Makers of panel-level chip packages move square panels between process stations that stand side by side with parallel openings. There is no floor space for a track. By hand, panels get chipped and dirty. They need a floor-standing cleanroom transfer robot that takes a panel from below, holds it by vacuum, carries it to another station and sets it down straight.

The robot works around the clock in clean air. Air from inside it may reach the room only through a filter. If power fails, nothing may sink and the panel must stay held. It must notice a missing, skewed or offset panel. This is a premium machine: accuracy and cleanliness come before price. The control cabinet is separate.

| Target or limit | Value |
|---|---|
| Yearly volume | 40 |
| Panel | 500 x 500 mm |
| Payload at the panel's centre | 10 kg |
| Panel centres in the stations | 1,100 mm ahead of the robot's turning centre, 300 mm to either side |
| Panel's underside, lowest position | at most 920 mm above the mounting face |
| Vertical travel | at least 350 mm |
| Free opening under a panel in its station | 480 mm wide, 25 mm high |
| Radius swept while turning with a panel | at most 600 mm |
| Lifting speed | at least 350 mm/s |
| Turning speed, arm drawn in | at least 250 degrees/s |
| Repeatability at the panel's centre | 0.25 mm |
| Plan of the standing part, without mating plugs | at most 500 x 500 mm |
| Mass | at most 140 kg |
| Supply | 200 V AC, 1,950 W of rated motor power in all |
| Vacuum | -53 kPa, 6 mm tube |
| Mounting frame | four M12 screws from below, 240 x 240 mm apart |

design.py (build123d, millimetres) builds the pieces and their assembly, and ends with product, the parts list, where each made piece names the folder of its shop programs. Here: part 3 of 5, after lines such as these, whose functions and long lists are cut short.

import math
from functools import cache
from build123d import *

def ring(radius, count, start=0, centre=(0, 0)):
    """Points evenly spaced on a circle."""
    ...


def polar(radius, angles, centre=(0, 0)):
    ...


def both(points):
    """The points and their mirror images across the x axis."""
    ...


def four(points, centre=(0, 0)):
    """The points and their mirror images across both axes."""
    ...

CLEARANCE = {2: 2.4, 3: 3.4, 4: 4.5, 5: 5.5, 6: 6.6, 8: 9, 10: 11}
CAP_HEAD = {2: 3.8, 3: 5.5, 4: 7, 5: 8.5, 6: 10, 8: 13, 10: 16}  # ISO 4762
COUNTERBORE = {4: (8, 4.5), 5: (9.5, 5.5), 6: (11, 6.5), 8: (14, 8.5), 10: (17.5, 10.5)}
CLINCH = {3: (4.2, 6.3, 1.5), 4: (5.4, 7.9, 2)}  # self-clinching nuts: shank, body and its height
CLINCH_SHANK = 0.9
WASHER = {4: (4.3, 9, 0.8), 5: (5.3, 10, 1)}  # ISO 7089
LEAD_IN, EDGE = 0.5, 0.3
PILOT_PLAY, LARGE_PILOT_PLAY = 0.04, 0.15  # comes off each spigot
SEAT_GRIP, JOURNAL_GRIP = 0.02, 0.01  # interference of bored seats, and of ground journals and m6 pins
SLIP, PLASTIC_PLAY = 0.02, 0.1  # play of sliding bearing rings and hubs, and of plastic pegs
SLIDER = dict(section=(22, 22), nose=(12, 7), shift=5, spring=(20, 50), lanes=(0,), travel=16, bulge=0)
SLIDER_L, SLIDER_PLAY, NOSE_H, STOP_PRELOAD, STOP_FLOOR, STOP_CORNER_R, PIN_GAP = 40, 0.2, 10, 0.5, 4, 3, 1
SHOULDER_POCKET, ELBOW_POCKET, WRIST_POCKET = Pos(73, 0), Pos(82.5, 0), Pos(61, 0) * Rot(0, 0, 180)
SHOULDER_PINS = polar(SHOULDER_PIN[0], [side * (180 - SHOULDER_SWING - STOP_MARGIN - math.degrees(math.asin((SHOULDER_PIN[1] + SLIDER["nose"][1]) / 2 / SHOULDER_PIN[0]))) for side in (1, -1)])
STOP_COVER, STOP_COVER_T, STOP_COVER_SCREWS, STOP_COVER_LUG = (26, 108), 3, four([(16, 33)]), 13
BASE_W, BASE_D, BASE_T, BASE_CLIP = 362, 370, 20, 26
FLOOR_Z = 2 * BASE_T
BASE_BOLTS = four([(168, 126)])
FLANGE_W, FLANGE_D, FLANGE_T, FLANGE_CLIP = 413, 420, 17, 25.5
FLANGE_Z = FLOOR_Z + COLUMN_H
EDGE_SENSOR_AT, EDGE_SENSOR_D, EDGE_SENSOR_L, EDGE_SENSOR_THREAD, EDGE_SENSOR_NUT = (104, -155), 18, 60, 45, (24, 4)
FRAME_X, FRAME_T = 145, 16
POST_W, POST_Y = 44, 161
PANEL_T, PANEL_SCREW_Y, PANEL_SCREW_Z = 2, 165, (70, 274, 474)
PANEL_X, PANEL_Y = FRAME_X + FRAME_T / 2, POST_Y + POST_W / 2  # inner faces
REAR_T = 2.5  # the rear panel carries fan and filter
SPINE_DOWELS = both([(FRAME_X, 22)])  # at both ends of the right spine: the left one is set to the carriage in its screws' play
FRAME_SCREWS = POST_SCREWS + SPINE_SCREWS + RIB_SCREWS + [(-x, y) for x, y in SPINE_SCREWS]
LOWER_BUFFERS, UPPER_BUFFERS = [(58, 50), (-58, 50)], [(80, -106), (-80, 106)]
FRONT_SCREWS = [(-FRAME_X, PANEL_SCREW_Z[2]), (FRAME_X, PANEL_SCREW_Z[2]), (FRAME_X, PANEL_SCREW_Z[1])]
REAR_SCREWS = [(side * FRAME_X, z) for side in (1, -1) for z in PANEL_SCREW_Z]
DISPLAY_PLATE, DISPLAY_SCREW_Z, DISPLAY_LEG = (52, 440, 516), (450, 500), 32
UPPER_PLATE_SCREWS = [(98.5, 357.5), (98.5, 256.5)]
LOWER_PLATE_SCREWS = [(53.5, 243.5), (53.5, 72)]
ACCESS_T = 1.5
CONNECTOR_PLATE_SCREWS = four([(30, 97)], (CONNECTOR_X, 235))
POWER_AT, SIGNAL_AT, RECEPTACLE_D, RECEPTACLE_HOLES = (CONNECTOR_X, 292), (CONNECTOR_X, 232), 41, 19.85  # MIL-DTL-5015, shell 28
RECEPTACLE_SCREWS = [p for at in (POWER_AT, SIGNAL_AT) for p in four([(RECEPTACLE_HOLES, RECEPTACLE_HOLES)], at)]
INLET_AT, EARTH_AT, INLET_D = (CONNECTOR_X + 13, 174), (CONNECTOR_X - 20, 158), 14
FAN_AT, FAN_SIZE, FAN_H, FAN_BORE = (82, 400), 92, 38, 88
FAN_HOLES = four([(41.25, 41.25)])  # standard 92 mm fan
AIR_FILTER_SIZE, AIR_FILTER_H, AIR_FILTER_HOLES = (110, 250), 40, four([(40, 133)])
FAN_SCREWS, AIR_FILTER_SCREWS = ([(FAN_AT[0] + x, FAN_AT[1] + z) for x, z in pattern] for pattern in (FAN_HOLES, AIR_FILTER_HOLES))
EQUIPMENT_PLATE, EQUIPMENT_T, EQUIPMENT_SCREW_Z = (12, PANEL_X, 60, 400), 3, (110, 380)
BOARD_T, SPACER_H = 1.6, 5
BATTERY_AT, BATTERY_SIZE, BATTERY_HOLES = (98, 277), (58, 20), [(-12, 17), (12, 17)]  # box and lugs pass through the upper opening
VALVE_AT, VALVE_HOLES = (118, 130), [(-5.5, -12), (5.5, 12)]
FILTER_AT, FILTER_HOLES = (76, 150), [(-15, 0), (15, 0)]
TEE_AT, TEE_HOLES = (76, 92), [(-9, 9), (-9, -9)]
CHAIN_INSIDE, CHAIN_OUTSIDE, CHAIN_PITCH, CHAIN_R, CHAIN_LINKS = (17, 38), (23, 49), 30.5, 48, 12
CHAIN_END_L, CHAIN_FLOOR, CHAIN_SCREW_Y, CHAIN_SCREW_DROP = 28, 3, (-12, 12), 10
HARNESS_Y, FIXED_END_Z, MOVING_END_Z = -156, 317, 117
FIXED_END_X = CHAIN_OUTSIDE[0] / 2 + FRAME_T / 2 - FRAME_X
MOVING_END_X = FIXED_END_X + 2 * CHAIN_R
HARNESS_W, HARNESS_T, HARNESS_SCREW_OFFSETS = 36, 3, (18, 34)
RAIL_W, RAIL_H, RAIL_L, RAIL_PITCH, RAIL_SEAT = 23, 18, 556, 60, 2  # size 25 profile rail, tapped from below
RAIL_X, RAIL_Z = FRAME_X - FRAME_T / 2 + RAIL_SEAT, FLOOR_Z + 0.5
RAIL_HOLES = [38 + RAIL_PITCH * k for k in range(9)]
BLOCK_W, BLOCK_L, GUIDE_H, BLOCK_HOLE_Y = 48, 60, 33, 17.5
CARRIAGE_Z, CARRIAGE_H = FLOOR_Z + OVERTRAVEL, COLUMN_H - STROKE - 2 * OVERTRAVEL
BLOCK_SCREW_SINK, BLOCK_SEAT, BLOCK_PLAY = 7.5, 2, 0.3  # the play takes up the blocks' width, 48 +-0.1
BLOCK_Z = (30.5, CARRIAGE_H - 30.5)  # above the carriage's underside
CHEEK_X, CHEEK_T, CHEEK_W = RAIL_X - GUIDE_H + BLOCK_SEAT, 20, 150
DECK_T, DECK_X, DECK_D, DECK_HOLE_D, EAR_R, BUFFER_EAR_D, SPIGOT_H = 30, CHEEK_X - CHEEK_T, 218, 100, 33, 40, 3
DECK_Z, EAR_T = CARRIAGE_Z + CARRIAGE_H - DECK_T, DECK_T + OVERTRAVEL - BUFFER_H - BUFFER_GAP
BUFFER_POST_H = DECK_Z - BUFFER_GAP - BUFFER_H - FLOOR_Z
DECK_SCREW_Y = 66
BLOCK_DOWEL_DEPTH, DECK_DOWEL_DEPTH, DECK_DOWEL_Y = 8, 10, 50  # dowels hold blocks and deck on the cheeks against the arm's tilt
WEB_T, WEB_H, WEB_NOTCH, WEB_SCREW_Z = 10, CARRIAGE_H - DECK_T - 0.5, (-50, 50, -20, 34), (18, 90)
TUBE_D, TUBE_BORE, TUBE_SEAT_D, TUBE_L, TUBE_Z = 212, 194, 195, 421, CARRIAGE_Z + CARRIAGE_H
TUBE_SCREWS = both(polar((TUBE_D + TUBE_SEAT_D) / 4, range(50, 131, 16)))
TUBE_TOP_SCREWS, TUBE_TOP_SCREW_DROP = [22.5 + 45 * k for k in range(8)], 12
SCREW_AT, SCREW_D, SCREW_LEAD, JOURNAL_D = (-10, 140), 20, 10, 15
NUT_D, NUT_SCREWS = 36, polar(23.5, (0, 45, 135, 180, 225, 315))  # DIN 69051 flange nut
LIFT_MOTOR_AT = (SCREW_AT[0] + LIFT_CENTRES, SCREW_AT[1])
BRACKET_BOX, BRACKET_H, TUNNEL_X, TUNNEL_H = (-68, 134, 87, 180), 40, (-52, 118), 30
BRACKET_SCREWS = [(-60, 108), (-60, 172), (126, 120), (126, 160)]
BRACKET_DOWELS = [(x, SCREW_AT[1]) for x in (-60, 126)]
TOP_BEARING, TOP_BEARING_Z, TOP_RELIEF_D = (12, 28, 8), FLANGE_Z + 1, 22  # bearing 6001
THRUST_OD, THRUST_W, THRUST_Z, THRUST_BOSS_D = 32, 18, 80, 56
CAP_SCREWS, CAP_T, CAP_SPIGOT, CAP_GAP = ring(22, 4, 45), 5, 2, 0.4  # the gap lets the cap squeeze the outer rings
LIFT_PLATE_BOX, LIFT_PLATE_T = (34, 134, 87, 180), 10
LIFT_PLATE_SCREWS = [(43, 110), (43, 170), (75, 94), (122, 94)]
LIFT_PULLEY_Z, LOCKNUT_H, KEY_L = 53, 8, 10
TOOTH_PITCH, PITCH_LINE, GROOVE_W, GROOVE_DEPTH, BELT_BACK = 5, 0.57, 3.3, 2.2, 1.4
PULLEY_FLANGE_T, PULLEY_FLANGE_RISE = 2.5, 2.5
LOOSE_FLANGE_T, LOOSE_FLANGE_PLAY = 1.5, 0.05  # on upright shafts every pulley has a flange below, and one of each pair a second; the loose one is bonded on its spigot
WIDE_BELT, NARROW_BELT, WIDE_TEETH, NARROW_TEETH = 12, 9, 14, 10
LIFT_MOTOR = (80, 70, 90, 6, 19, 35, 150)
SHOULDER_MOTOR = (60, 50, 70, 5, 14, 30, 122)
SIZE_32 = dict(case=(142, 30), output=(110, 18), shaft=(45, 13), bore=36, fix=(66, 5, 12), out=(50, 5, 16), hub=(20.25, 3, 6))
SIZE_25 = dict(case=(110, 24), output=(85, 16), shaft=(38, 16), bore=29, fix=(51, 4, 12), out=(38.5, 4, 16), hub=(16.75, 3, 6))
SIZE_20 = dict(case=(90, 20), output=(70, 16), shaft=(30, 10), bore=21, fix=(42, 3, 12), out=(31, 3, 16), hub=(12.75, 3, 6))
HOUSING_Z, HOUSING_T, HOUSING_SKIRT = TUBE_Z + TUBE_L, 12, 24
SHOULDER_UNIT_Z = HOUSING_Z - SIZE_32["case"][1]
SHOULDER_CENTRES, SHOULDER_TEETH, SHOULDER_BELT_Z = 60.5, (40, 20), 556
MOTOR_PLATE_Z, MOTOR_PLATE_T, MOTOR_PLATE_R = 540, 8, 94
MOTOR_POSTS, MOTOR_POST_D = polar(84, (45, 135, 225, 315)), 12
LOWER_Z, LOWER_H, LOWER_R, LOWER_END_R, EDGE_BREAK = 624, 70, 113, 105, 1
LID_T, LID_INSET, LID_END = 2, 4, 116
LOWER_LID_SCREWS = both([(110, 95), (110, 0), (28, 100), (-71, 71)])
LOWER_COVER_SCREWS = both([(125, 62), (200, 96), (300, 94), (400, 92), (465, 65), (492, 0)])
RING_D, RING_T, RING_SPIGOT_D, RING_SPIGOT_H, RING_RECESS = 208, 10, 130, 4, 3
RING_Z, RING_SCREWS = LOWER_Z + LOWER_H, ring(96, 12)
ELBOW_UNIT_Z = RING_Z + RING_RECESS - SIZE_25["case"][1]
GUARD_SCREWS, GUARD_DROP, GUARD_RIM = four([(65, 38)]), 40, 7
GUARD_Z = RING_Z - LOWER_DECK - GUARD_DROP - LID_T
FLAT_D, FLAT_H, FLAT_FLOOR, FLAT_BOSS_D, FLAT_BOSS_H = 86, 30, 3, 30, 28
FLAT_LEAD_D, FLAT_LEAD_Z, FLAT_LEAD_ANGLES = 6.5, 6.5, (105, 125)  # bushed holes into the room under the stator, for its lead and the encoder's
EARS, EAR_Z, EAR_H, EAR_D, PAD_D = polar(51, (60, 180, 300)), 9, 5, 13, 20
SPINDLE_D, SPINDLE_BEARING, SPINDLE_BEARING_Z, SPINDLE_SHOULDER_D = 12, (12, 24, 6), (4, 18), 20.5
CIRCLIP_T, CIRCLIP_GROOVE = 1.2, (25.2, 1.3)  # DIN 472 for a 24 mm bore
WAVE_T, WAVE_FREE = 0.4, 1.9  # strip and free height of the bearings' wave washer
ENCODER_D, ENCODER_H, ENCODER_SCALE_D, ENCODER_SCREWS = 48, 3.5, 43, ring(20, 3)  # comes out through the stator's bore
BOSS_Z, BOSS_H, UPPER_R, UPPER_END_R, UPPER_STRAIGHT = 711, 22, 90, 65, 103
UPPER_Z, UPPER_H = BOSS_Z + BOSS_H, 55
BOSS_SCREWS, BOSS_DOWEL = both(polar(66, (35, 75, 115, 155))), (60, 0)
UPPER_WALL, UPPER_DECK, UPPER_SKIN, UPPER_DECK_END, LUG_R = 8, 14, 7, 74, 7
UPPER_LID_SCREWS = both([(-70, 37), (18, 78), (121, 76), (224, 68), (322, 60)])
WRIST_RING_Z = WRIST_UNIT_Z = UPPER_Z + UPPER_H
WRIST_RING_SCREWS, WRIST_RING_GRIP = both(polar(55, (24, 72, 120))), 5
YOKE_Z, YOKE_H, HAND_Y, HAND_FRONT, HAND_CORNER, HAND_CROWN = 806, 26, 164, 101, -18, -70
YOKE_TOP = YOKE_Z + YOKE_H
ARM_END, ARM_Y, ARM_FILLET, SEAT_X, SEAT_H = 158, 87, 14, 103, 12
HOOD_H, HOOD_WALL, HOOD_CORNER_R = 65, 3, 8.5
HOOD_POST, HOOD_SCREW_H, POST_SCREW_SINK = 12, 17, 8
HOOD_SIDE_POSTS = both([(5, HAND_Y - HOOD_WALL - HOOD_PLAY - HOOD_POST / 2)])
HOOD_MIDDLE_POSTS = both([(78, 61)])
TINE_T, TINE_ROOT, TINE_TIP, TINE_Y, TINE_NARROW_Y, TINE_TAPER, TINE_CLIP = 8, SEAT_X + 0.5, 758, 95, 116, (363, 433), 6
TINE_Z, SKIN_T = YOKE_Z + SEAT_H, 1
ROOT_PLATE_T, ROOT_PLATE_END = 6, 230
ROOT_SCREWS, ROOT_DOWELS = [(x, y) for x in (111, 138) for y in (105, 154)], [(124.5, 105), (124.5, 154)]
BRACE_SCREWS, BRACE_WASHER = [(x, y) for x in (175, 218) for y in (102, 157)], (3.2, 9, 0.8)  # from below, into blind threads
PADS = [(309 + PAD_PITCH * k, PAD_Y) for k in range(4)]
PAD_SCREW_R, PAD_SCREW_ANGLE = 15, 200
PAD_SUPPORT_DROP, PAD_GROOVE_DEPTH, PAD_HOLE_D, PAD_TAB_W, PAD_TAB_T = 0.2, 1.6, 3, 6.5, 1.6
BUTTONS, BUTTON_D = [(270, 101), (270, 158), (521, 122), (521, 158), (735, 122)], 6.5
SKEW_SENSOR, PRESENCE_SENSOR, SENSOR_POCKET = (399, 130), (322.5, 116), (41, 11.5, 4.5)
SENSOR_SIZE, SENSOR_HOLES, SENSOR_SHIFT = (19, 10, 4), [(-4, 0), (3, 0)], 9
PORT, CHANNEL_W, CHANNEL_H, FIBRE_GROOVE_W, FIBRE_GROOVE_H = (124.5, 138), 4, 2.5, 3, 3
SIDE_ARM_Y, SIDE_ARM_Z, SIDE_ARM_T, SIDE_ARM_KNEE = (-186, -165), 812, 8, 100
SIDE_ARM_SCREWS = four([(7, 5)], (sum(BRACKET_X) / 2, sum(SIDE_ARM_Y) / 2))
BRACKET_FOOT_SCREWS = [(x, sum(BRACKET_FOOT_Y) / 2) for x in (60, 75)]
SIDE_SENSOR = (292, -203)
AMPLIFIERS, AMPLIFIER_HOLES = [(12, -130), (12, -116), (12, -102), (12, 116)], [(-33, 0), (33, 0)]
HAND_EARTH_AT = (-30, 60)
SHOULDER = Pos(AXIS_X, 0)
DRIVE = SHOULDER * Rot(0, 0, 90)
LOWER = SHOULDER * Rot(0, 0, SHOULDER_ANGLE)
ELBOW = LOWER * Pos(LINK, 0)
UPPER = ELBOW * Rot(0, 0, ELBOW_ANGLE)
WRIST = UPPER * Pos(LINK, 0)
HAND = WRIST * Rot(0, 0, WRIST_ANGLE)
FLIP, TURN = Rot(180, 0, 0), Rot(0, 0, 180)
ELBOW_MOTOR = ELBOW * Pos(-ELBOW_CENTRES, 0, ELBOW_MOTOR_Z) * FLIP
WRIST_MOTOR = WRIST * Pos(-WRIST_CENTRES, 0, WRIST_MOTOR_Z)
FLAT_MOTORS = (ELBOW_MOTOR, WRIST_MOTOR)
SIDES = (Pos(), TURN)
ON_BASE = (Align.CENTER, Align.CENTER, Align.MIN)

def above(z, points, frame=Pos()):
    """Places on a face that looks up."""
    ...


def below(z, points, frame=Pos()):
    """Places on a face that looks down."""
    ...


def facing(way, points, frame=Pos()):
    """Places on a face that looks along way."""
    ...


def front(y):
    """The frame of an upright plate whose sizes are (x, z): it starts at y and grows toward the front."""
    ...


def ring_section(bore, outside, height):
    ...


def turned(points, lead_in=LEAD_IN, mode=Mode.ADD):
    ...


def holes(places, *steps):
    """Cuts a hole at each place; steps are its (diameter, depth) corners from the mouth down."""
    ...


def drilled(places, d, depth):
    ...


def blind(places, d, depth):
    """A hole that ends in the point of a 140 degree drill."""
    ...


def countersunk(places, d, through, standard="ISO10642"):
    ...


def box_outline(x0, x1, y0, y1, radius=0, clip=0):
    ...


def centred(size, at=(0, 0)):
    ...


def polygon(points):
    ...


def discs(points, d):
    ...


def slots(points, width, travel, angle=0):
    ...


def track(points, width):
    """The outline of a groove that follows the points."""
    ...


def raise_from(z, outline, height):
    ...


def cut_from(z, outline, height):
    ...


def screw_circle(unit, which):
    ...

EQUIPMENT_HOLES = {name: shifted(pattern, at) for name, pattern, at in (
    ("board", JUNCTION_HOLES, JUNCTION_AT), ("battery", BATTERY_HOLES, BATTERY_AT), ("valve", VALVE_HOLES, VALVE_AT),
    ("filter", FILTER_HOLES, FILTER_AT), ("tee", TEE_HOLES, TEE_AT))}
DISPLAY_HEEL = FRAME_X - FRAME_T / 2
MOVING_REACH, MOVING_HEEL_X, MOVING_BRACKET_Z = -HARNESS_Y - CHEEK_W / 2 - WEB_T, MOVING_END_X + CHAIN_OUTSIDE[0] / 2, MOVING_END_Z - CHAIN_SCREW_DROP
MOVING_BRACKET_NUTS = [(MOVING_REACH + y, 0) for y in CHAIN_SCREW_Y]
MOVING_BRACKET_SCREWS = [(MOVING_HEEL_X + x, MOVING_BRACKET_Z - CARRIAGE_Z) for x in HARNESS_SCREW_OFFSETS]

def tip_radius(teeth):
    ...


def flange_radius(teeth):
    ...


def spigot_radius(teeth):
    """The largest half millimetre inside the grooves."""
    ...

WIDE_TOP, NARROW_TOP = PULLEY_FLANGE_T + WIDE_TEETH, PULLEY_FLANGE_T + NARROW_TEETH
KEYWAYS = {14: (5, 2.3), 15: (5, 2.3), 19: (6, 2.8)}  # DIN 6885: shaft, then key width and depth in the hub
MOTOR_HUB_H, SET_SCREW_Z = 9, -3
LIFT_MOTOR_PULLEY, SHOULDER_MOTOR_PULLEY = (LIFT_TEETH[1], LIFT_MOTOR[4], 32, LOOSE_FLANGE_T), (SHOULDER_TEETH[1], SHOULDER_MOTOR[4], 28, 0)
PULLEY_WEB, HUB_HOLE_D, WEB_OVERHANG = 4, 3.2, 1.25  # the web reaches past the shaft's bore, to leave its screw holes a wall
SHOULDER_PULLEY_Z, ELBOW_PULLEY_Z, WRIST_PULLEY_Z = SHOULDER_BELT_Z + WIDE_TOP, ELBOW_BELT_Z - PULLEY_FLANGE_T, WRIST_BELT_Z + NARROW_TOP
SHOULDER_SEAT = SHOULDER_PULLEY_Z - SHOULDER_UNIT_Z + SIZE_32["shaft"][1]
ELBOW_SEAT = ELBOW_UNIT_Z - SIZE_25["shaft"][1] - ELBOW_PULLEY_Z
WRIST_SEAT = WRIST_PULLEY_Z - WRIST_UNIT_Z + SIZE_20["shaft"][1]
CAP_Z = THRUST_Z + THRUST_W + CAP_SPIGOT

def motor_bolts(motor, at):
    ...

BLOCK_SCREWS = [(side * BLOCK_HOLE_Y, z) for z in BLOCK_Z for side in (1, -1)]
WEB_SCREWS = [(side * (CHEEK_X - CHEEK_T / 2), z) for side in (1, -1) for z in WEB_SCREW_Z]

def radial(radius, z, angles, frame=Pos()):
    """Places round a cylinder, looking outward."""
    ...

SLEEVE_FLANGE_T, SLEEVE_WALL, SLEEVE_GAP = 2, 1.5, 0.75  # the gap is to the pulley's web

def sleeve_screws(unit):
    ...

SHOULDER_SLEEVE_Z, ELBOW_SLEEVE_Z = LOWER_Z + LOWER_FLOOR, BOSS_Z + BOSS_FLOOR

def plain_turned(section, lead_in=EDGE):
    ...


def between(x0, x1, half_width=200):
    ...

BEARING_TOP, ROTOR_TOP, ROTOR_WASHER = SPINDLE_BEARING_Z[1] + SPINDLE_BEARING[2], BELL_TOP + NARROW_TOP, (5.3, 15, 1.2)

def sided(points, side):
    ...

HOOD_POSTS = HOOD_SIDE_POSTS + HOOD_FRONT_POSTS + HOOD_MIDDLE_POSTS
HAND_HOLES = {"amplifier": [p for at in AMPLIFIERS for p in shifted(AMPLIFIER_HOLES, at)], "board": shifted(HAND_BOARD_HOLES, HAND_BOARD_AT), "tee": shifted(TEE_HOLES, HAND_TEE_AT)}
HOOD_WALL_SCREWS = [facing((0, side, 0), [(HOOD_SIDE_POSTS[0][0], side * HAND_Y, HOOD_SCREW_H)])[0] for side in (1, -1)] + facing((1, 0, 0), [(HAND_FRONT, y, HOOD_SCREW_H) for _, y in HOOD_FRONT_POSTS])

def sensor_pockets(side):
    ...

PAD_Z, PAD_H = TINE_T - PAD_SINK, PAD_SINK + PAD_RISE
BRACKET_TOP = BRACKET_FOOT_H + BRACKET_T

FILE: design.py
@cache
def make_edge_sensor():
    """Its lens looks up from z = 0, and its cable leaves below."""
    r = EDGE_SENSOR_D / 2
    return plain_turned([(0, -EDGE_SENSOR_L), (r - 1, -EDGE_SENSOR_L), (r - 1, -EDGE_SENSOR_THREAD), (r, -EDGE_SENSOR_THREAD), (r, 0), (0, 0)])


@cache
def make_loose_flange(teeth):
    return plain_turned(ring_section(2 * spigot_radius(teeth) + LOOSE_FLANGE_PLAY, 2 * flange_radius(teeth), LOOSE_FLANGE_T))


@cache
def make_wave_washer():
    r, t, rise = SPINDLE_BEARING[1] / 2 - 0.2, WAVE_T, WAVE_FREE - WAVE_T
    with BuildSketch(Plane.XZ) as bow:
        with BuildLine():
            ThreePointArc((-r, 0), (0, rise), (r, 0))
            Line((r, 0), (r, t))
            ThreePointArc((r, t), (0, rise + t), (-r, t))
            Line((-r, t), (-r, 0))
        make_face()
    with BuildPart() as part:
        extrude(bow.sketch, r, both=True)
        extrude(discs([(0, 0)], 2 * r - 0.1) - discs([(0, 0)], SPINDLE_SHOULDER_D), rise + 2 * t, dir=(0, 0, 1), mode=Mode.INTERSECT)
    return part.part


@cache
def make_circlip():
    eyes = polar(10, (25, -25))
    with BuildSketch() as outline:
        add(discs([(0, 0)], CIRCLIP_GROOVE[0]) - discs([(0, 0)], SPINDLE_SHOULDER_D))
        add(polygon([(0, 0), *polar(20, (20, -20))]), mode=Mode.SUBTRACT)
        add(discs(eyes, 4))
        add(discs(eyes, 2), mode=Mode.SUBTRACT)
    with BuildPart() as part:
        raise_from(0, outline.sketch, CIRCLIP_T)
    return part.part


@cache
def make_encoder_head():
    with BuildPart() as part:
        turned(ring_section(FLAT_BOSS_D + 0.2, ENCODER_D, ENCODER_H), EDGE)
        countersunk(above(ENCODER_H, ENCODER_SCREWS), 2, ENCODER_H)
    return part.part


@cache
def make_clinch_nut(d):
    shank, body, high = CLINCH[d]
    return plain_turned([(d / 2, -CLINCH_SHANK), (shank / 2, -CLINCH_SHANK), (shank / 2, 0), (body / 2, 0), (body / 2, high), (d / 2, high)], 0)


@cache
def make_washer(d):
    return plain_turned(ring_section(*WASHER[d]), 0)


@cache
def make_o_ring(bore, cord):
    with BuildPart() as part:
        Torus((bore + cord) / 2, cord / 2)
    return part.part


@cache
def make_nut(d, across, height):
    with BuildPart() as part:
        with BuildSketch():
            RegularPolygon(across / 2, 6, major_radius=False)
            Circle(d / 2, mode=Mode.SUBTRACT)
        extrude(amount=height)
    return part.part


@cache
def make_locknut():
    with BuildPart() as part:
        turned([(JOURNAL_D / 2, 0), (12.5, 0), (12.5, LOCKNUT_H), (JOURNAL_D / 2, LOCKNUT_H)])
        with PolarLocations(12.5, 4):
            Box(3.6, 4, LOCKNUT_H, align=ON_BASE, mode=Mode.SUBTRACT)
    return part.part


def key_seat(shaft):
    """How far the bottom of a shaft's keyway lies from its axis."""
    return shaft / 2 - KEYWAYS[shaft][0] / 2 - 0.5


@cache
def make_key(shaft, length):
    """A DIN 6885 A key as it lies in a shaft along z, centred on z = 0."""
    width = KEYWAYS[shaft][0]
    with BuildPart() as part:
        extrude(Plane.YZ.offset(key_seat(shaft)) * slots([(0, 0)], width, length - width, 90), width)
    return part.part


def rail_outline(play=0):
    """A rail's section, standing on x = 0 and rising toward -x."""
    w = RAIL_W / 2 + play
    flank = [(0, w), (-6, w), (-8, w - 2.5), (-11, w - 2.5), (-13, w), (-RAIL_H + 1.5, w), (-RAIL_H - play, w - 1.5)]
    return polygon(flank + sided(flank[::-1], -1))


@cache
def make_guide_rail():
    with BuildPart() as part:
        raise_from(0, rail_outline(), RAIL_L)
        drilled(facing((1, 0, 0), [(0, 0, z) for z in RAIL_HOLES]), 6, 11)
    return part.part


@cache
def make_guide_block():
    with BuildPart() as part:
        raise_from(-BLOCK_L / 2, box_outline(-GUIDE_H, -6.8, -BLOCK_W / 2 + 1, BLOCK_W / 2 - 1, clip=1) - rail_outline(0.05), BLOCK_L)
        raise_from(-BLOCK_L / 2 + 11, box_outline(-GUIDE_H, -6.8, -BLOCK_W / 2, BLOCK_W / 2) - rail_outline(0.05), BLOCK_L - 22)
        drilled(facing((-1, 0, 0), [(-GUIDE_H, side * BLOCK_HOLE_Y, 0) for side in (1, -1)]), 6, 10)
        blind(facing((-1, 0, 0), [(-GUIDE_H, 0, 0)]), 6 + SLIP, BLOCK_DOWEL_DEPTH + 1)
    return part.part


SCREW_END_Z, SCREW_KEY_Z = LIFT_PULLEY_Z - PULLEY_FLANGE_T - LOCKNUT_H - 0.5, LIFT_PULLEY_Z + WIDE_TEETH / 2
NUT_Z, NUT_FLANGE_T = DECK_Z + EAR_T, 10


@cache
def make_ball_screw():
    shoulder, top = THRUST_Z + THRUST_W, TOP_BEARING_Z + TOP_BEARING[2]
    lower, upper = (JOURNAL_D + JOURNAL_GRIP) / 2, (TOP_BEARING[0] + JOURNAL_GRIP) / 2
    with BuildPart() as part:
        turned([(0, SCREW_END_Z), (JOURNAL_D / 2, SCREW_END_Z), (JOURNAL_D / 2, THRUST_Z), (lower, THRUST_Z + 0.5), (lower, shoulder), (SCREW_D / 2, shoulder),
                (SCREW_D / 2, TOP_BEARING_Z - 2), (8, TOP_BEARING_Z - 2), (8, TOP_BEARING_Z), (upper, TOP_BEARING_Z), (upper, top), (0, top)])
        add(Pos(0, 0, SCREW_KEY_Z) * make_key(JOURNAL_D, KEY_L), mode=Mode.SUBTRACT)
    return part.part


@cache
def make_ball_nut():
    with BuildPart() as part:
        raise_from(0, discs([(0, 0)], 58) & between(-30, 30, 22), NUT_FLANGE_T)
        turned([(0, -44), ((NUT_D - PILOT_PLAY) / 2, -44), ((NUT_D - PILOT_PLAY) / 2, 1), (0, 1)])
        drilled(above(NUT_FLANGE_T, [(0, 0)]), SCREW_D + 0.1, 54)
        drilled(above(NUT_FLANGE_T, NUT_SCREWS), CLEARANCE[6], NUT_FLANGE_T)
    return part.part


MOTOR_FLANGE_T, MOTOR_KEY_L, MOTOR_PLUGS, MOTOR_PLUG_H = 8, 20, [(0, 13), (0, -13)], 12


def motor_key_z(motor):
    return motor[5] - MOTOR_KEY_L / 2 - 2


@cache
def make_servo_case(motor):
    """The flange's face is z = 0; brake, encoder and both plugs are at the far end."""
    size, pilot, _, bolt, shaft, _, length = motor
    bolts = motor_bolts(motor, (0, 0))
    flange = box_outline(*centred((size, size)), radius=5.5)
    with BuildPart() as part:
        raise_from(-MOTOR_FLANGE_T, flange, MOTOR_FLANGE_T)
        raise_from(-length, box_outline(*centred((size, size)), clip=size / 6) - discs(bolts, CAP_HEAD[bolt] + 3), length - MOTOR_FLANGE_T)
        turned([(0, -1), ((pilot - PILOT_PLAY) / 2, -1), ((pilot - PILOT_PLAY) / 2, 3), (0, 3)])
        drilled(above(0, bolts), CLEARANCE[bolt], MOTOR_FLANGE_T)
        holes(above(3, [(0, 0)]), (shaft + 0.1, 0), (shaft + 0.1, 17), (size / 2 + 1, 17), (size / 2 + 1, length * 0.55 + 4), (shaft + 0.1, length * 0.55 + 4), (shaft + 0.1, length - 5))
        for at in MOTOR_PLUGS:
            raise_from(-length - MOTOR_PLUG_H, box_outline(*centred((20, 14), at), radius=2), MOTOR_PLUG_H)
    return part.part


@cache
def make_servo_rotor(motor):
    size, _, _, _, shaft, out, length = motor
    with BuildPart() as part:
        turned([(0, 9 - length), (shaft / 2, 9 - length), (shaft / 2, -length * 0.55), (size / 4, -length * 0.55), (size / 4, -15), (shaft / 2, -15), (shaft / 2, out), (0, out)])
        add(Pos(0, 0, motor_key_z(motor)) * make_key(shaft, MOTOR_KEY_L), mode=Mode.SUBTRACT)
    return part.part


def unit_sizes(unit):
    """Radii of case, output, input shaft and wave generator, and heights of the case's and the output's top."""
    return (unit["case"][0] - PILOT_PLAY) / 2, (unit["output"][0] - PILOT_PLAY) / 2, (unit["shaft"][0] - PILOT_PLAY) / 2, unit["out"][0] - 6, unit["case"][1], unit["case"][1] + unit["output"][1]


def make_unit_case(unit):
    """Input cover, circular spline and the cross-roller bearing's outer ring."""
    case, output, shaft, wave, high, _ = unit_sizes(unit)
    race = (high + 13) / 2
    with BuildPart() as part:
        turned([(shaft + 0.05, 0), (case, 0), (case, high), (output + 0.05, high), (output + 0.05, race + 2), (output + 2.05, race), (output + 0.05, race - 2), (output + 0.05, 12),
                (wave + 0.7, 12), (wave + 0.7, 3), (shaft + 0.05, 3)], 0.4)
        drilled(above(high, screw_circle(unit, "fix")), CLEARANCE[unit["fix"][1]], high)
    return part.part


def make_unit_output(unit):
    """Flexspline, the bearing's inner ring and the output flange."""
    _, output, shaft, wave, high, top = unit_sizes(unit)
    race = (high + 13) / 2
    with BuildPart() as part:
        turned([(wave + 0.05, 4), (wave + 0.65, 4), (wave + 0.65, 13), (output, 13), (output, race - 2), (output + 2, race), (output, race + 2), (output, top), (unit["bore"] / 2, top),
                (unit["bore"] / 2, top - 3), (shaft + 0.05, top - 3), (shaft + 0.05, top - 9), (wave + 0.05, top - 9)], 0.4)
        drilled(above(top, screw_circle(unit, "out")), unit["out"][1], 10)
    return part.part


def make_unit_input(unit):
    """The hollow shaft with its wave generator."""
    _, _, shaft, wave, _, top = unit_sizes(unit)
    end, bore = -unit["shaft"][1], unit["bore"] / 2
    with BuildPart() as part:
        turned([(bore, end), (shaft, end), (shaft, 4), (wave, 4), (wave, 12), (shaft, 12), (shaft, top - 4), (bore, top - 4)], 0.3)
        drilled(below(end, screw_circle(unit, "hub")), 3, 8)
    return part.part


def belt_length(centres, teeth):
    a, b = (n * TOOTH_PITCH / (2 * math.pi) for n in teeth)
    lean = math.asin((a - b) / centres)
    return TOOTH_PITCH * round((2 * centres * math.cos(lean) + math.pi * (a + b) + 2 * lean * (a - b)) / TOOTH_PITCH)


def make_belt(centres, teeth, width):
    """A toothed belt round a pulley at the origin and one on +x."""
    a, b = (tip_radius(n) for n in teeth)
    lean = math.asin((a - b) / centres)
    span, wrap = centres * math.cos(lean), math.pi / 2 + lean
    normal, along = Vector(math.sin(lean), math.cos(lean)), Vector(math.cos(lean), -math.sin(lean))

    def loop(grow):
        p, q = normal * (a + grow), normal * (b + grow) + Vector(centres, 0)
        with BuildSketch() as outline:
            with BuildLine():
                Line((p.X, -p.Y), (q.X, -q.Y))
                ThreePointArc((q.X, -q.Y), (centres + b + grow, 0), q)
                Line(q, p)
                ThreePointArc(p, (-a - grow, 0), (p.X, -p.Y))
            make_face()
        return outline.sketch

    cogs, first, sink = [], (a + PITCH_LINE) * wrap, 0.5
    count = belt_length(centres, teeth) // TOOTH_PITCH // 2
    half = first + span + (b + PITCH_LINE) * (math.pi - wrap)
    for s in (half * k / count for k in range(count + 1)):
        if s <= first:
            cogs += polar(a - sink, [180 - math.degrees(s / (a + PITCH_LINE))])
        elif s <= first + span:
            cogs.append(tuple(normal * (a - sink) + along * (s - first))[:2])
        else:
            cogs += polar(b - sink, [math.degrees((half - s) / (b + PITCH_LINE))], (centres, 0))
    with BuildPart() as part:
        raise_from(0, loop(BELT_BACK) - (loop(0) - discs(both([(x, round(y, 6)) for x, y in cogs]), 2.7)), width)
    return part.part


@cache
def make_cable_bush():
    """Lines the whole wall of the flat motor's cup."""
    shank, length = FLAT_LEAD_D / 2, 8.5
    barbs = [corner for z in (-length, -length / 2) for corner in ((shank - 0.15, z), (shank + 0.1, z + 1.2), (shank - 0.15, z + 1.2))]
    return plain_turned([(2.65, -length), *barbs, (shank, -1), (shank, 0), (4.5, 0), (4.5, 1.5), (2.65, 1.5)], 0)


BUNDLE = (24.8, 12.8)  # eight cables in two rows


@cache
def make_chain_end():
    """An end link: the chain swings on the origin and leaves upward; the floor is on the -x side, and a strain relief grips the bundle."""
    deep, wide = CHAIN_OUTSIDE
    floor = CHAIN_FLOOR - deep / 2
    with BuildPart() as part:
        raise_from(-CHAIN_END_L, box_outline(*centred(CHAIN_OUTSIDE)), CHAIN_END_L + deep / 2)
        fillet(part.edges().filter_by(Axis.Y).group_by(Axis.Z)[-1], deep / 2 - 1)
        cut_from(8 - CHAIN_END_L, between(floor, deep, CHAIN_INSIDE[1] / 2), CHAIN_END_L + deep)
        cut_from(-CHAIN_END_L, box_outline(*centred(BUNDLE[::-1]), radius=3), 8)
        drilled(facing((0, 1, 0), [(0, wide / 2, 0)]), 8, wide)
        countersunk(facing((1, 0, 0), [(floor, y, -CHAIN_SCREW_DROP) for y in CHAIN_SCREW_Y]), 4, CHAIN_FLOOR)
    return part.part

@cache
def make_fan():
    with BuildPart() as part:
        raise_from(0, box_outline(*centred((FAN_SIZE, FAN_SIZE)), radius=4), FAN_H)
        drilled(above(FAN_H, [(0, 0)]), FAN_BORE, FAN_H)
        drilled(above(FAN_H, FAN_HOLES), CLEARANCE[4], FAN_H)
        raise_from(1, discs([(0, 0)], FAN_BORE / 2), FAN_H - 2)
        with Locations((0, 0, FAN_H / 2)), PolarLocations(0.35 * FAN_BORE, 7):
            Box(0.26 * FAN_BORE, 26, 1.5, rotation=(50, 0, 0))
        with Locations((0, 0, 1)), PolarLocations(0, 2, 45, 180):
            Box(FAN_BORE + 2, 4, 3, align=ON_BASE)
    return part.part


@cache
def make_air_filter():
    """A pleated pack in a frame, over a plenum."""
    (wide, long), wall, plenum, pleat = AIR_FILTER_SIZE, 3, 10, 8
    with BuildPart() as part:
        raise_from(0, box_outline(*centred((wide, 2 * AIR_FILTER_HOLES[0][1] + 14)), radius=3), FOOT_T)
        raise_from(0, box_outline(*centred(AIR_FILTER_SIZE)), AIR_FILTER_H)
        cut_from(0, box_outline(*centred((wide - 2 * wall, long - 2 * wall))), plenum)
        with GridLocations(0, pleat, 1, (long - 2 * wall) // pleat):
            Box(wide - 2 * wall, pleat / 2, AIR_FILTER_H, align=ON_BASE, mode=Mode.SUBTRACT)
        drilled(above(FOOT_T, AIR_FILTER_HOLES), CLEARANCE[4], FOOT_T)
    return part.part


@cache
def make_harness_tie(rise, size, radius):
    """A cable tie on a stand-off, round a bundle that runs along x."""
    loop, band = box_outline(*centred(size, (0, rise)), radius=radius), box_outline(*centred((size[0] + 2, size[1] + 2), (0, rise)), radius=radius + 1)
    with BuildPart() as part:
        Box(8, 8, 1.2, align=ON_BASE)
        Box(6, 5, rise - size[1] / 2, align=ON_BASE)
        extrude(Plane.YZ * (band - loop), 2.4, both=True)
    return part.part


PLUG_L, PLUG_Z = 24, (21.5, 10)  # heights of the power plug and of the encoder's


@cache
def make_motor_connector():
    """Two mated pairs of plugs in a holder."""
    with BuildPart() as part:
        Box(PLUG_L - 4, 10, 1.5, align=ON_BASE)
        Box(6, 10, PLUG_Z[0] + 5, align=ON_BASE)
        with Locations(*[(0, 0, z) for z in PLUG_Z]):
            Box(PLUG_L, 8, 8)
    return part.part


ARM_PLUG_RISE = 35


@cache
def make_arm_connector():
    """Three mated pairs of plugs and a hose union in a holder: the harness parts here for a new belt."""
    with BuildPart() as part:
        Box(PLUG_L - 4, 18, 1.5, align=ON_BASE)
        Box(6, 18, ARM_PLUG_RISE + 9, align=ON_BASE)
        with Locations(*[(0, y, z) for y, z in four([(4.25, 4.25)], (0, ARM_PLUG_RISE))]):
            Box(PLUG_L, 8, 8)
    return part.part


POWER_PINS, SIGNAL_PINS = ((13, 13), (6.5, 6)), ((15, 18), (10, 12), (5, 6))  # circles round a middle pin


@cache
def make_receptacle(pins):
    with BuildPart() as part:
        raise_from(0, box_outline(*centred((50.8, 50.8)), radius=5), 3)
        turned([(0, -16), (RECEPTACLE_D / 2, -16), (RECEPTACLE_D / 2, 1), (22, 1), (22, 22), (19, 22), (19, 8), (0, 8)])
        raise_from(8, box_outline(-1.5, 1.5, 17, 20), 12)  # polarising key
        raise_from(8, discs([(0, 0), *(at for circle in pins for at in ring(*circle))], 1.6), 9)
        drilled(above(3, four([(RECEPTACLE_HOLES, RECEPTACLE_HOLES)])), CLEARANCE[3], 3)
    return part.part


@cache
def make_bulkhead(thread, across, tube):
    """A push-in union through a panel: hexagon outside, thread inside."""
    with BuildPart() as part:
        add(make_nut(tube, across, 5))
        turned([(tube / 2 - 1, -16), (thread / 2, -16), (thread / 2, 9), (thread / 2 - 2, 9), (thread / 2 - 2, 11), (thread / 2 - 0.5, 11), (thread / 2 - 0.5, 12.5), (tube / 2, 12.5), (tube / 2, 0), (tube / 2 - 1, 0)], 0)
    return part.part


SWITCH_BEZEL, SWITCH_DEPTH, SWITCH_SCREEN = (34.5, 6), 25, (-12, 12, -4, 11)


@cache
def make_vacuum_switch():
    size, high = SWITCH_BEZEL
    with BuildPart() as part:
        raise_from(0, box_outline(*centred((size, size)), radius=1.5), high - 2)
        raise_from(-SWITCH_DEPTH, box_outline(*centred((30, 30)), radius=1.5), SWITCH_DEPTH + high)
        cut_from(high - 1, box_outline(*SWITCH_SCREEN), 1)
        raise_from(high, slots([(-8.5, -9.5), (0, -9.5), (8.5, -9.5)], 4, 3), 0.8)
        raise_from(-SWITCH_DEPTH - 4, discs([(0, 0)], 9), 4)
    return part.part


@cache
def make_switch_screen():
    with BuildPart() as part:
        raise_from(SWITCH_BEZEL[1] - 1, box_outline(*SWITCH_SCREEN), 0.8)
    return part.part


@cache
def make_switch_clip():
    with BuildPart() as part:
        raise_from(-PANEL_T - 8, box_outline(*centred((35, 35)), radius=1.5) - box_outline(*centred((30, 30)), radius=1.5), 8)
    return part.part


FOOT_T = 3


@cache
def make_battery_box():
    with BuildPart() as part:
        raise_from(0, box_outline(*centred(BATTERY_SIZE), radius=2), 19)
        for x, y in BATTERY_HOLES:
            raise_from(0, track([(x, 0), (x, y)], 10), FOOT_T)
        drilled(above(FOOT_T, BATTERY_HOLES), CLEARANCE[3], FOOT_T)
    return part.part


VALVE_T, VALVE_L, FILTER_L, PORT_H, TEE_REACH = 17, 60, 56, 9, 18


def port_stubs(ends, d=10):
    """Push-in collets, each from a point outward along a direction, with passages that meet in the middle."""
    for start, way, length in ends:
        add(Solid.make_cylinder(d / 2, length, Plane(start, z_dir=way)))
        add(Solid.make_cylinder(3, 2, Plane(Vector(start) + Vector(way) * (length - 2), z_dir=way)), mode=Mode.SUBTRACT)
        add(Solid.make_cylinder(1.5, VALVE_L, Plane((0, 0, PORT_H), z_dir=way)), mode=Mode.SUBTRACT)


@cache
def make_vacuum_valve():
    with BuildPart() as part:
        raise_from(0, box_outline(*centred((18, VALVE_L - 12)), radius=1), VALVE_T)
        raise_from(VALVE_T, box_outline(*centred((16, 16)), radius=2), 14)  # solenoid
        port_stubs([((0, side * (VALVE_L / 2 - 6), PORT_H), (0, side, 0), 6) for side in (1, -1)])
        drilled(above(VALVE_T, VALVE_HOLES), CLEARANCE[3], VALVE_T)
    return part.part


@cache
def make_vacuum_filter():
    with BuildPart() as part:
        raise_from(0, slots([(0, 0)], 10, 2 * FILTER_HOLES[1][0]), FOOT_T)
        add(Solid.make_cylinder(PORT_H - 0.5, FILTER_L - 12, Plane((0, 6 - FILTER_L / 2, PORT_H), z_dir=(0, 1, 0))))
        port_stubs([((0, side * (FILTER_L / 2 - 6), PORT_H), (0, side, 0), 6) for side in (1, -1)])
        drilled(above(FOOT_T, FILTER_HOLES), CLEARANCE[3], FOOT_T)
    return part.part


@cache
def make_tee():
    with BuildPart() as part:
        raise_from(0, box_outline(-13, 5, -13, 13, radius=2), FOOT_T)
        raise_from(0, box_outline(-5.5, 5.5, -5.5, 5.5), PORT_H + 5.5)
        port_stubs([(Vector(way) * 5 + Vector(0, 0, PORT_H), way, TEE_REACH - 5) for way in ((-1, 0, 0), (0, 1, 0), (0, -1, 0))])
        drilled(above(FOOT_T, TEE_HOLES), CLEARANCE[3], FOOT_T)
    return part.part


@cache
def make_elbow_fitting():
    with BuildPart() as part:
        turned([(0, -4), (2.5, -4), (2.5, 0), (4, 0), (4, 4), (0, 4)], 0.3)
        raise_from(4, box_outline(-5.2, 5.2, -4.5, 4.5, radius=1), 10.5)
        port_stubs([((0, 4, PORT_H), (0, 1, 0), 11)], 9)
        drilled(below(-4, [(0, 0)]), 2.5, PORT_H + 6)
    return part.part


AMPLIFIER_L, AMPLIFIER_H = 58, 30


@cache
def make_amplifier():
    with BuildPart() as part:
        raise_from(0, slots([(0, 0)], 8, 2 * AMPLIFIER_HOLES[1][0]), FOOT_T)
        raise_from(0, box_outline(*centred((AMPLIFIER_L, 10)), radius=1), AMPLIFIER_H)
        drilled(above(FOOT_T, AMPLIFIER_HOLES), CLEARANCE[3], FOOT_T)
    return part.part


@cache
def make_fibre_sensor():
    length, width, high = SENSOR_SIZE
    with BuildPart() as part:
        raise_from(0, box_outline(*centred((length, width)), radius=1), high)
        countersunk(above(high, SENSOR_HOLES), 2, high)
        drilled(above(high, [(7.3, 1.5), (7.3, -1.5)]), 2, 0.5)  # lenses
    return part.part


# ---------------------------------------------------------------- where the pieces lie
FRONT_PANEL, REAR_PANEL = front(-PANEL_Y), front(PANEL_Y + REAR_T)
EQUIPMENT_Y = POST_W / 2 - POST_Y
EQUIPMENT = front(EQUIPMENT_Y)
CONNECTOR_Y = PANEL_Y + REAR_T + PANEL_T
CONNECTORS = Pos(0, CONNECTOR_Y, 0) * Rot(-90, 0, 0)
SCREW_AXIS = Pos(SCREW_AT)
LIFT_PLATE_Z = FLOOR_Z + BRACKET_H
LIFT_SERVO = Pos(*LIFT_MOTOR_AT, LIFT_PLATE_Z + LIFT_PLATE_T) * FLIP
LIFT_PULLEY = Pos(*LIFT_MOTOR_AT, LIFT_PULLEY_Z + WIDE_TOP) * FLIP
SHOULDER_SERVO = DRIVE * Pos(SHOULDER_CENTRES, 0, MOTOR_PLATE_Z)
SHOULDER_DRIVER = DRIVE * Pos(SHOULDER_CENTRES, 0, SHOULDER_BELT_Z - PULLEY_FLANGE_T)
WEBS = [side * Pos(0, 0, CARRIAGE_Z) * front(-CHEEK_W / 2) for side in SIDES]
CHAIN_ENDS = [Pos(FIXED_END_X, HARNESS_Y, FIXED_END_Z), Pos(MOVING_END_X, HARNESS_Y, MOVING_END_Z) * TURN]
MOVING_BRACKET = Plane((MOVING_HEEL_X, HARNESS_Y + MOVING_REACH, MOVING_BRACKET_Z), x_dir=(0, -1, 0), z_dir=(1, 0, 0)).location
SHOULDER_STOP, ELBOW_STOP, WRIST_STOP = (link * Pos(0, 0, z + STOP_FLOOR) * pocket for link, z, pocket in (
    (LOWER, LOWER_Z, SHOULDER_POCKET), (UPPER, BOSS_Z, ELBOW_POCKET), (HAND, YOKE_Z, WRIST_POCKET)))
STOP_COVERS = [at * Pos(0, 0, SLIDER["section"][1]) for at in (SHOULDER_STOP, WRIST_STOP)]
ARM_PLUGS = (202, 64)
TINES = HAND * Pos(0, 0, TINE_Z)
ON_YOKE = HAND * Pos(0, 0, YOKE_TOP)
ROOT_PLATES = [TINES * Pos(0, y, TINE_T) for y in (-TINE_Y - HAND_Y, 0)]
BRACES = below(0, sided(BRACE_SCREWS, -1) + BRACE_SCREWS, TINES)
PAD_PLACES = [TINES * Pos(x, side * y) * Rot(0, 0, side * PAD_SCREW_ANGLE) for side in (-1, 1) for x, y in PADS]
SENSOR_Z = TINE_T - SENSOR_POCKET[2]
SENSORS = [*(TINES * Pos(x + SENSOR_SHIFT, y, SENSOR_Z) for side in (-1, 1) for x, y in sensor_pockets(side)), HAND * Pos(*SIDE_SENSOR, SIDE_ARM_Z + SENSOR_Z) * Rot(0, 0, -90)]


def on_rear(points, out=0):
    """Places on the connector plate, looking backward."""
    return [CONNECTORS * Pos(x, -z, out) for x, z in points]


def on_both_sides(places):
    return [side * at for side in SIDES for at in places]


def flange_screws(motor, frame):
    return below(-MOTOR_FLANGE_T, motor_bolts(motor, (0, 0)), frame)


def set_screw(frame, pulley):
    return facing((-1, 0, 0), [(-pulley[1] / 2 - 6, 0, SET_SCREW_Z)], frame)


WASHERS = {  # under screws in slots and under earth tags: thread, places
    "Lift plate washer": (5, above(LIFT_PLATE_Z + LIFT_PLATE_T, LIFT_PLATE_SCREWS)),
    "Motor post washer": (5, below(MOTOR_PLATE_Z, MOTOR_POSTS, DRIVE)),
    "Elbow motor washer": (4, above(EAR_Z + EAR_H, EARS, ELBOW_MOTOR)),
    "Wrist motor washer": (4, above(EAR_Z + EAR_H, EARS, WRIST_MOTOR)),
    "Frame earth washer": (4, facing((1, 0, 0), [(-DISPLAY_HEEL, CHAIN_SCREW_Y[1] - HARNESS_Y, FIXED_END_Z - CHAIN_SCREW_DROP)])),
    "Hand earth washer": (4, above(0, [HAND_EARTH_AT], ON_YOKE)),
}
CLINCH_NUTS = {  # thread, places, sheet
    "Upper access nut": (3, below(0, UPPER_PLATE_SCREWS, FRONT_PANEL), "Front panel-1"),
    "Lower access nut": (4, below(-PANEL_T, LOWER_PLATE_SCREWS, FRONT_PANEL), "Lower access plate-1"),
    "Connector plate nut": (4, above(REAR_T, CONNECTOR_PLATE_SCREWS, REAR_PANEL), "Rear panel-1"),
    "Fan nut": (4, below(0, FAN_SCREWS, REAR_PANEL), "Rear panel-1"),
    "Air filter nut": (4, above(REAR_T, AIR_FILTER_SCREWS, REAR_PANEL), "Rear panel-1"),
    "Chain nut": (4, above(HARNESS_T, MOVING_BRACKET_NUTS, MOVING_BRACKET), "Moving harness bracket-1"),
    "Receptacle nut": (3, above(PANEL_T, RECEPTACLE_SCREWS, front(CONNECTOR_Y)), "Connector plate-1"),
}


def on_washers(name):
    d, places = WASHERS[name]
    return [at * Pos(0, 0, WASHER[d][2]) for at in places]


def stop_springs(slider, frame):
    """They are bonded to both ends of the slider, clear of the walls so that they can bulge, and press on the pocket's ends."""
    return [frame * Pos(x, side * SLIDER_L / 2, slider["section"][1] / 2) * Rot(-90 * side, 0, 0) for side in (1, -1) for x in slider["lanes"]]


CAP, BUTTON, FLAT, CROSS_FLAT, GRUB = "ISO4762", "ISO7380", "ISO10642", "ISO7046", "ISO4026"
SCREWS = {  # standard, thread, length, places
    "Base bolt": (CAP, 10, 25, above(FLOOR_Z - COUNTERBORE[10][1], BASE_BOLTS)),
    "Foot screw": (CAP, 8, 25, below(BASE_T + COUNTERBORE[8][1], FRAME_SCREWS)),
    "Buffer post screw": (CAP, 8, 25, below(BASE_T + COUNTERBORE[8][1], LOWER_BUFFERS)),
    "Flange screw": (CAP, 8, 20, above(FLANGE_Z + FLANGE_T - COUNTERBORE[8][1], FRAME_SCREWS)),
    "Rail screw": (CAP, 6, 16, on_both_sides(facing((1, 0, 0), [(PANEL_X - COUNTERBORE[6][1], 0, RAIL_Z + z) for z in RAIL_HOLES]))),
    "Front panel screw": (BUTTON, 4, 8, above(PANEL_T, FRONT_SCREWS, FRONT_PANEL)),
    "Rear panel screw": (BUTTON, 4, 8, below(0, REAR_SCREWS, REAR_PANEL)),
    "Side panel screw": (BUTTON, 4, 8, on_both_sides(facing((1, 0, 0), [(PANEL_X + PANEL_T, side * PANEL_SCREW_Y, z) for side in (1, -1) for z in PANEL_SCREW_Z]))),
    "Upper access screw": (BUTTON, 3, 5, above(PANEL_T + ACCESS_T, UPPER_PLATE_SCREWS, FRONT_PANEL)),
    "Lower access screw": (BUTTON, 4, 8, above(PANEL_T, LOWER_PLATE_SCREWS, FRONT_PANEL)),
    "Connector plate screw": (BUTTON, 4, 8, on_rear(CONNECTOR_PLATE_SCREWS)),
    "Fan screw": (CAP, 4, 45, above(REAR_T + FAN_H, FAN_SCREWS, REAR_PANEL)),
    "Air filter screw": (BUTTON, 4, 8, below(-FOOT_T, AIR_FILTER_SCREWS, REAR_PANEL)),
    "Receptacle screw": (BUTTON, 3, 8, on_rear(RECEPTACLE_SCREWS, 3)),
    "Earth screw": (CAP, 4, 10, on_rear([EARTH_AT])),
    "Frame earth screw": (CAP, 4, 8, on_washers("Frame earth washer")),
    "Equipment plate screw": (CAP, 4, 10, facing((0, 1, 0), [(FRAME_X, EQUIPMENT_Y + EQUIPMENT_T, z) for z in EQUIPMENT_SCREW_Z])),
    "Display screw": (CAP, 4, 10, facing((-1, 0, 0), [(DISPLAY_HEEL - PANEL_T, -PANEL_SCREW_Y, z) for z in DISPLAY_SCREW_Z])),
    "Chain screw": (FLAT, 4, 10, [at for end in CHAIN_ENDS for at in facing((1, 0, 0), [(CHAIN_FLOOR - CHAIN_OUTSIDE[0] / 2, y, -CHAIN_SCREW_DROP) for y in CHAIN_SCREW_Y], end)]),
    "Junction board screw": (CAP, 3, 10, above(SPACER_H + BOARD_T, EQUIPMENT_HOLES["board"], EQUIPMENT)),
    "Equipment screw": (CAP, 3, 6, above(FOOT_T, EQUIPMENT_HOLES["battery"] + EQUIPMENT_HOLES["filter"] + EQUIPMENT_HOLES["tee"], EQUIPMENT)),
    "Valve screw": (CAP, 3, 20, above(VALVE_T, EQUIPMENT_HOLES["valve"], EQUIPMENT)),
    "Lift bracket screw": (CAP, 6, 45, above(LIFT_PLATE_Z - COUNTERBORE[6][1], BRACKET_SCREWS)),
    "Bearing cap screw": (CAP, 4, 12, above(CAP_Z + CAP_T, CAP_SCREWS, SCREW_AXIS)),
    "Lift plate screw": (CAP, 5, 20, on_washers("Lift plate washer")),
    "Lift motor screw": (CAP, 6, 16, flange_screws(LIFT_MOTOR, LIFT_SERVO)),
    "Lift set screw": (GRUB, 4, 6, set_screw(LIFT_PULLEY, LIFT_MOTOR_PULLEY)),
    "Block screw": (CAP, 6, 20, on_both_sides(facing((-1, 0, 0), [(DECK_X + BLOCK_SCREW_SINK, y, CARRIAGE_Z + z) for y, z in BLOCK_SCREWS]))),
    "Deck screw": (CAP, 8, 25, on_both_sides(facing((1, 0, 0), [(CHEEK_X - COUNTERBORE[8][1], side * DECK_SCREW_Y, DECK_Z + DECK_T / 2) for side in (1, -1)]))),
    "Web screw": (CAP, 6, 16, [at for web in WEBS for at in above(WEB_T - COUNTERBORE[6][1], WEB_SCREWS, web)]),
    "Moving bracket screw": (CAP, 4, 10, above(WEB_T + HARNESS_T, MOVING_BRACKET_SCREWS, WEBS[0])),
    "Ball nut screw": (BUTTON, 6, 20, above(NUT_Z + NUT_FLANGE_T, NUT_SCREWS, SCREW_AXIS)),
    "Tube screw": (CAP, 4, 35, below(DECK_Z + COUNTERBORE[4][1], TUBE_SCREWS, SHOULDER)),
    "Housing screw": (FLAT, 6, 20, radial(TUBE_D / 2, HOUSING_Z - TUBE_TOP_SCREW_DROP, TUBE_TOP_SCREWS, SHOULDER)),
    "Shoulder unit screw": (CAP, 5, 40, below(SHOULDER_UNIT_Z, screw_circle(SIZE_32, "fix"), SHOULDER)),
    "Motor post screw": (CAP, 5, 55, on_washers("Motor post washer")),
    "Shoulder motor screw": (CAP, 5, 16, flange_screws(SHOULDER_MOTOR, SHOULDER_SERVO)),
    "Shoulder set screw": (GRUB, 4, 6, set_screw(SHOULDER_DRIVER, SHOULDER_MOTOR_PULLEY)),
    "Shoulder pulley screw": (CAP, 3, 10, below(SHOULDER_PULLEY_Z - SHOULDER_SEAT - PULLEY_WEB, screw_circle(SIZE_32, "hub"), DRIVE)),
    "Shoulder output screw": (CAP, 5, 16, above(SHOULDER_SLEEVE_Z, screw_circle(SIZE_32, "out"), LOWER)),
    "Shoulder sleeve screw": (CAP, 3, 8, above(SHOULDER_SLEEVE_Z + SLEEVE_FLANGE_T, sleeve_screws(SIZE_32), LOWER)),
    "Stop cover screw": (FLAT, 4, 12, [at for cover in STOP_COVERS for at in above(STOP_COVER_T, STOP_COVER_SCREWS, cover)]),
    "Shoulder lid screw": (CROSS_FLAT, 3, 8, above(RING_Z + LID_T, LOWER_LID_SCREWS, LOWER)),
    "Bottom cover screw": (CROSS_FLAT, 3, 8, below(LOWER_Z, LOWER_COVER_SCREWS, LOWER)),
    "Elbow ring screw": (CAP, 5, 12, above(RING_Z + RING_T - COUNTERBORE[5][1], RING_SCREWS, ELBOW)),
    "Elbow unit screw": (CAP, 4, 30, below(ELBOW_UNIT_Z, screw_circle(SIZE_25, "fix"), ELBOW)),
    "Elbow motor screw": (CAP, 4, 12, on_washers("Elbow motor washer")),
    "Encoder screw": (FLAT, 2, 6, [at for motor in FLAT_MOTORS for at in above(FLAT_FLOOR + ENCODER_H, ENCODER_SCREWS, motor)]),
    "Rotor screw": (BUTTON, 5, 12, [motor * Pos(0, 0, ROTOR_TOP + ROTOR_WASHER[2]) for motor in FLAT_MOTORS]),
    "Guard screw": (CAP, 4, 50, below(GUARD_Z, GUARD_SCREWS, ELBOW)),
    "Elbow pulley screw": (CAP, 3, 10, below(ELBOW_PULLEY_Z + ELBOW_SEAT - PULLEY_WEB, screw_circle(SIZE_25, "hub"), ELBOW)),
    "Elbow output screw": (CAP, 4, 16, above(ELBOW_SLEEVE_Z, screw_circle(SIZE_25, "out"), UPPER)),
    "Elbow sleeve screw": (CAP, 3, 8, above(ELBOW_SLEEVE_Z + SLEEVE_FLANGE_T, sleeve_screws(SIZE_25), UPPER)),
    "Boss screw": (CAP, 6, 25, above(UPPER_Z + UPPER_DECK, BOSS_SCREWS, UPPER)),
    "Upper lid screw": (CROSS_FLAT, 3, 8, above(WRIST_RING_Z + LID_T, UPPER_LID_SCREWS, UPPER)),
    "Wrist motor screw": (CAP, 4, 12, on_washers("Wrist motor washer")),
    "Wrist ring screw": (CAP, 4, 12, above(WRIST_RING_Z + WRIST_RING_GRIP, WRIST_RING_SCREWS, WRIST)),
    "Wrist unit screw": (CAP, 3, 25, above(WRIST_UNIT_Z + SIZE_20["case"][1], screw_circle(SIZE_20, "fix"), WRIST)),
    "Wrist pulley screw": (CAP, 3, 10, below(WRIST_PULLEY_Z - WRIST_SEAT - PULLEY_WEB, screw_circle(SIZE_20, "hub"), WRIST)),
    "Wrist output screw": (CAP, 3, 14, above(0, screw_circle(SIZE_20, "out"), ON_YOKE)),
    "Wrist sleeve screw": (CAP, 3, 8, above(SLEEVE_FLANGE_T, sleeve_screws(SIZE_20), ON_YOKE)),
    "Hand earth screw": (CAP, 4, 8, on_washers("Hand earth washer")),
    "Cover post screw": (CAP, 4, 25, below(YOKE_Z + POST_SCREW_SINK, HOOD_POSTS, HAND)),
    "Cover top screw": (CROSS_FLAT, 3, 8, above(HOOD_H, HOOD_SIDE_POSTS + HOOD_MIDDLE_POSTS, ON_YOKE)),
    "Cover wall screw": (CROSS_FLAT, 3, 10, [ON_YOKE * at for at in HOOD_WALL_SCREWS]),
    "Root screw": (FLAT, 4, 25, [at for plate in ROOT_PLATES for at in above(ROOT_PLATE_T, ROOT_SCREWS, plate)]),
    "Brace screw": (BUTTON, 3, 12, [at * Pos(0, 0, BRACE_WASHER[2]) for at in BRACES]),
    "Drilling plug": (GRUB, 8, 8, facing((1, 0, 0), [(ARM_END - 0.5, y, YOKE_Z + SEAT_H / 2) for _, y in both([PORT])], HAND)),
    "Pad screw": (FLAT, 2, 6, [at * Pos(PAD_SCREW_R, 0, PAD_Z + PAD_TAB_T) for at in PAD_PLACES]),
    "Button screw": (FLAT, 2, 6, below(SKIN_T, sided(BUTTONS, -1) + BUTTONS, TINES)),
    "Sensor screw": (FLAT, 2, 6, [at for sensor in SENSORS for at in above(SENSOR_SIZE[2], SENSOR_HOLES, sensor)]),
    "Sensor bracket screw": (CAP, 4, 30, above(BRACKET_TOP, BRACKET_FOOT_SCREWS, ON_YOKE)),
    "Sensor arm screw": (FLAT, 3, 12, above(BRACKET_TOP, SIDE_ARM_SCREWS, ON_YOKE)),
    "Hand board screw": (CAP, 3, 12, above(SPACER_H + BOARD_T, HAND_HOLES["board"], ON_YOKE)),
    "Hand equipment screw": (CAP, 3, 8, above(FOOT_T, HAND_HOLES["amplifier"] + HAND_HOLES["tee"], ON_YOKE)),
}
# These clamp too little metal to stay stretched: they are bought with a nylon locking patch (DIN 267-28), which needs no liquid in the cleanroom.
PATCHED = ("Front panel screw", "Rear panel screw", "Side panel screw", "Upper access screw", "Lower access screw", "Connector plate screw", "Air filter screw",
           "Earth screw", "Equipment plate screw", "Display screw", "Moving bracket screw", "Web screw")

PLACES = {name: row[3] for name, row in SCREWS.items()} | {name: row[1] for name, row in (WASHERS | CLINCH_NUTS).items()} | {
    "Corner post": [Pos(x * FRAME_X, y * POST_Y, FLOOR_Z) * Rot(0, 0, 90 - 90 * y) for y in (-1, 1) for x in (1, -1)],
    "Side panel": on_both_sides([Rot(0, 0, 90) * front(-PANEL_X)]),
    "Spine dowel": above(FLOOR_Z - 10, SPINE_DOWELS),
    "Bracket dowel": above(FLOOR_Z - 10, BRACKET_DOWELS),
    "Flange dowel": above(FLANGE_Z - 10, SPINE_DOWELS),
    "Buffer post": above(FLOOR_Z, LOWER_BUFFERS),
    "Lower buffer": above(FLOOR_Z + BUFFER_POST_H, LOWER_BUFFERS),
    "Upper buffer": below(FLANGE_Z, UPPER_BUFFERS),
    "Guide rail": on_both_sides([Pos(RAIL_X, 0, RAIL_Z)]),
    "Guide block": on_both_sides([Pos(RAIL_X, 0, CARRIAGE_Z + z) for z in BLOCK_Z]),
    "Carriage cheek": on_both_sides([Pos(CHEEK_X - CHEEK_T / 2, 0, CARRIAGE_Z)]),
    "Block dowel": on_both_sides(facing((-1, 0, 0), [(RAIL_X - GUIDE_H + BLOCK_DOWEL_DEPTH, 0, CARRIAGE_Z + z) for z in BLOCK_Z])),
    "Deck dowel": on_both_sides(facing((1, 0, 0), [(DECK_X - DECK_DOWEL_DEPTH, side * DECK_DOWEL_Y, DECK_Z + DECK_T / 2) for side in (1, -1)])),
    "Carriage web": WEBS,
    "Motor post": above(MOTOR_PLATE_Z + MOTOR_PLATE_T, MOTOR_POSTS, DRIVE),
    "Chain end": CHAIN_ENDS,
    "Shoulder stop pin": below(LOWER_Z - PIN_GAP, SHOULDER_PINS, SHOULDER),

    "Stop slider": [SHOULDER_STOP, WRIST_STOP],
    "Stop spring": stop_springs(SLIDER, SHOULDER_STOP) + stop_springs(SLIDER, WRIST_STOP),
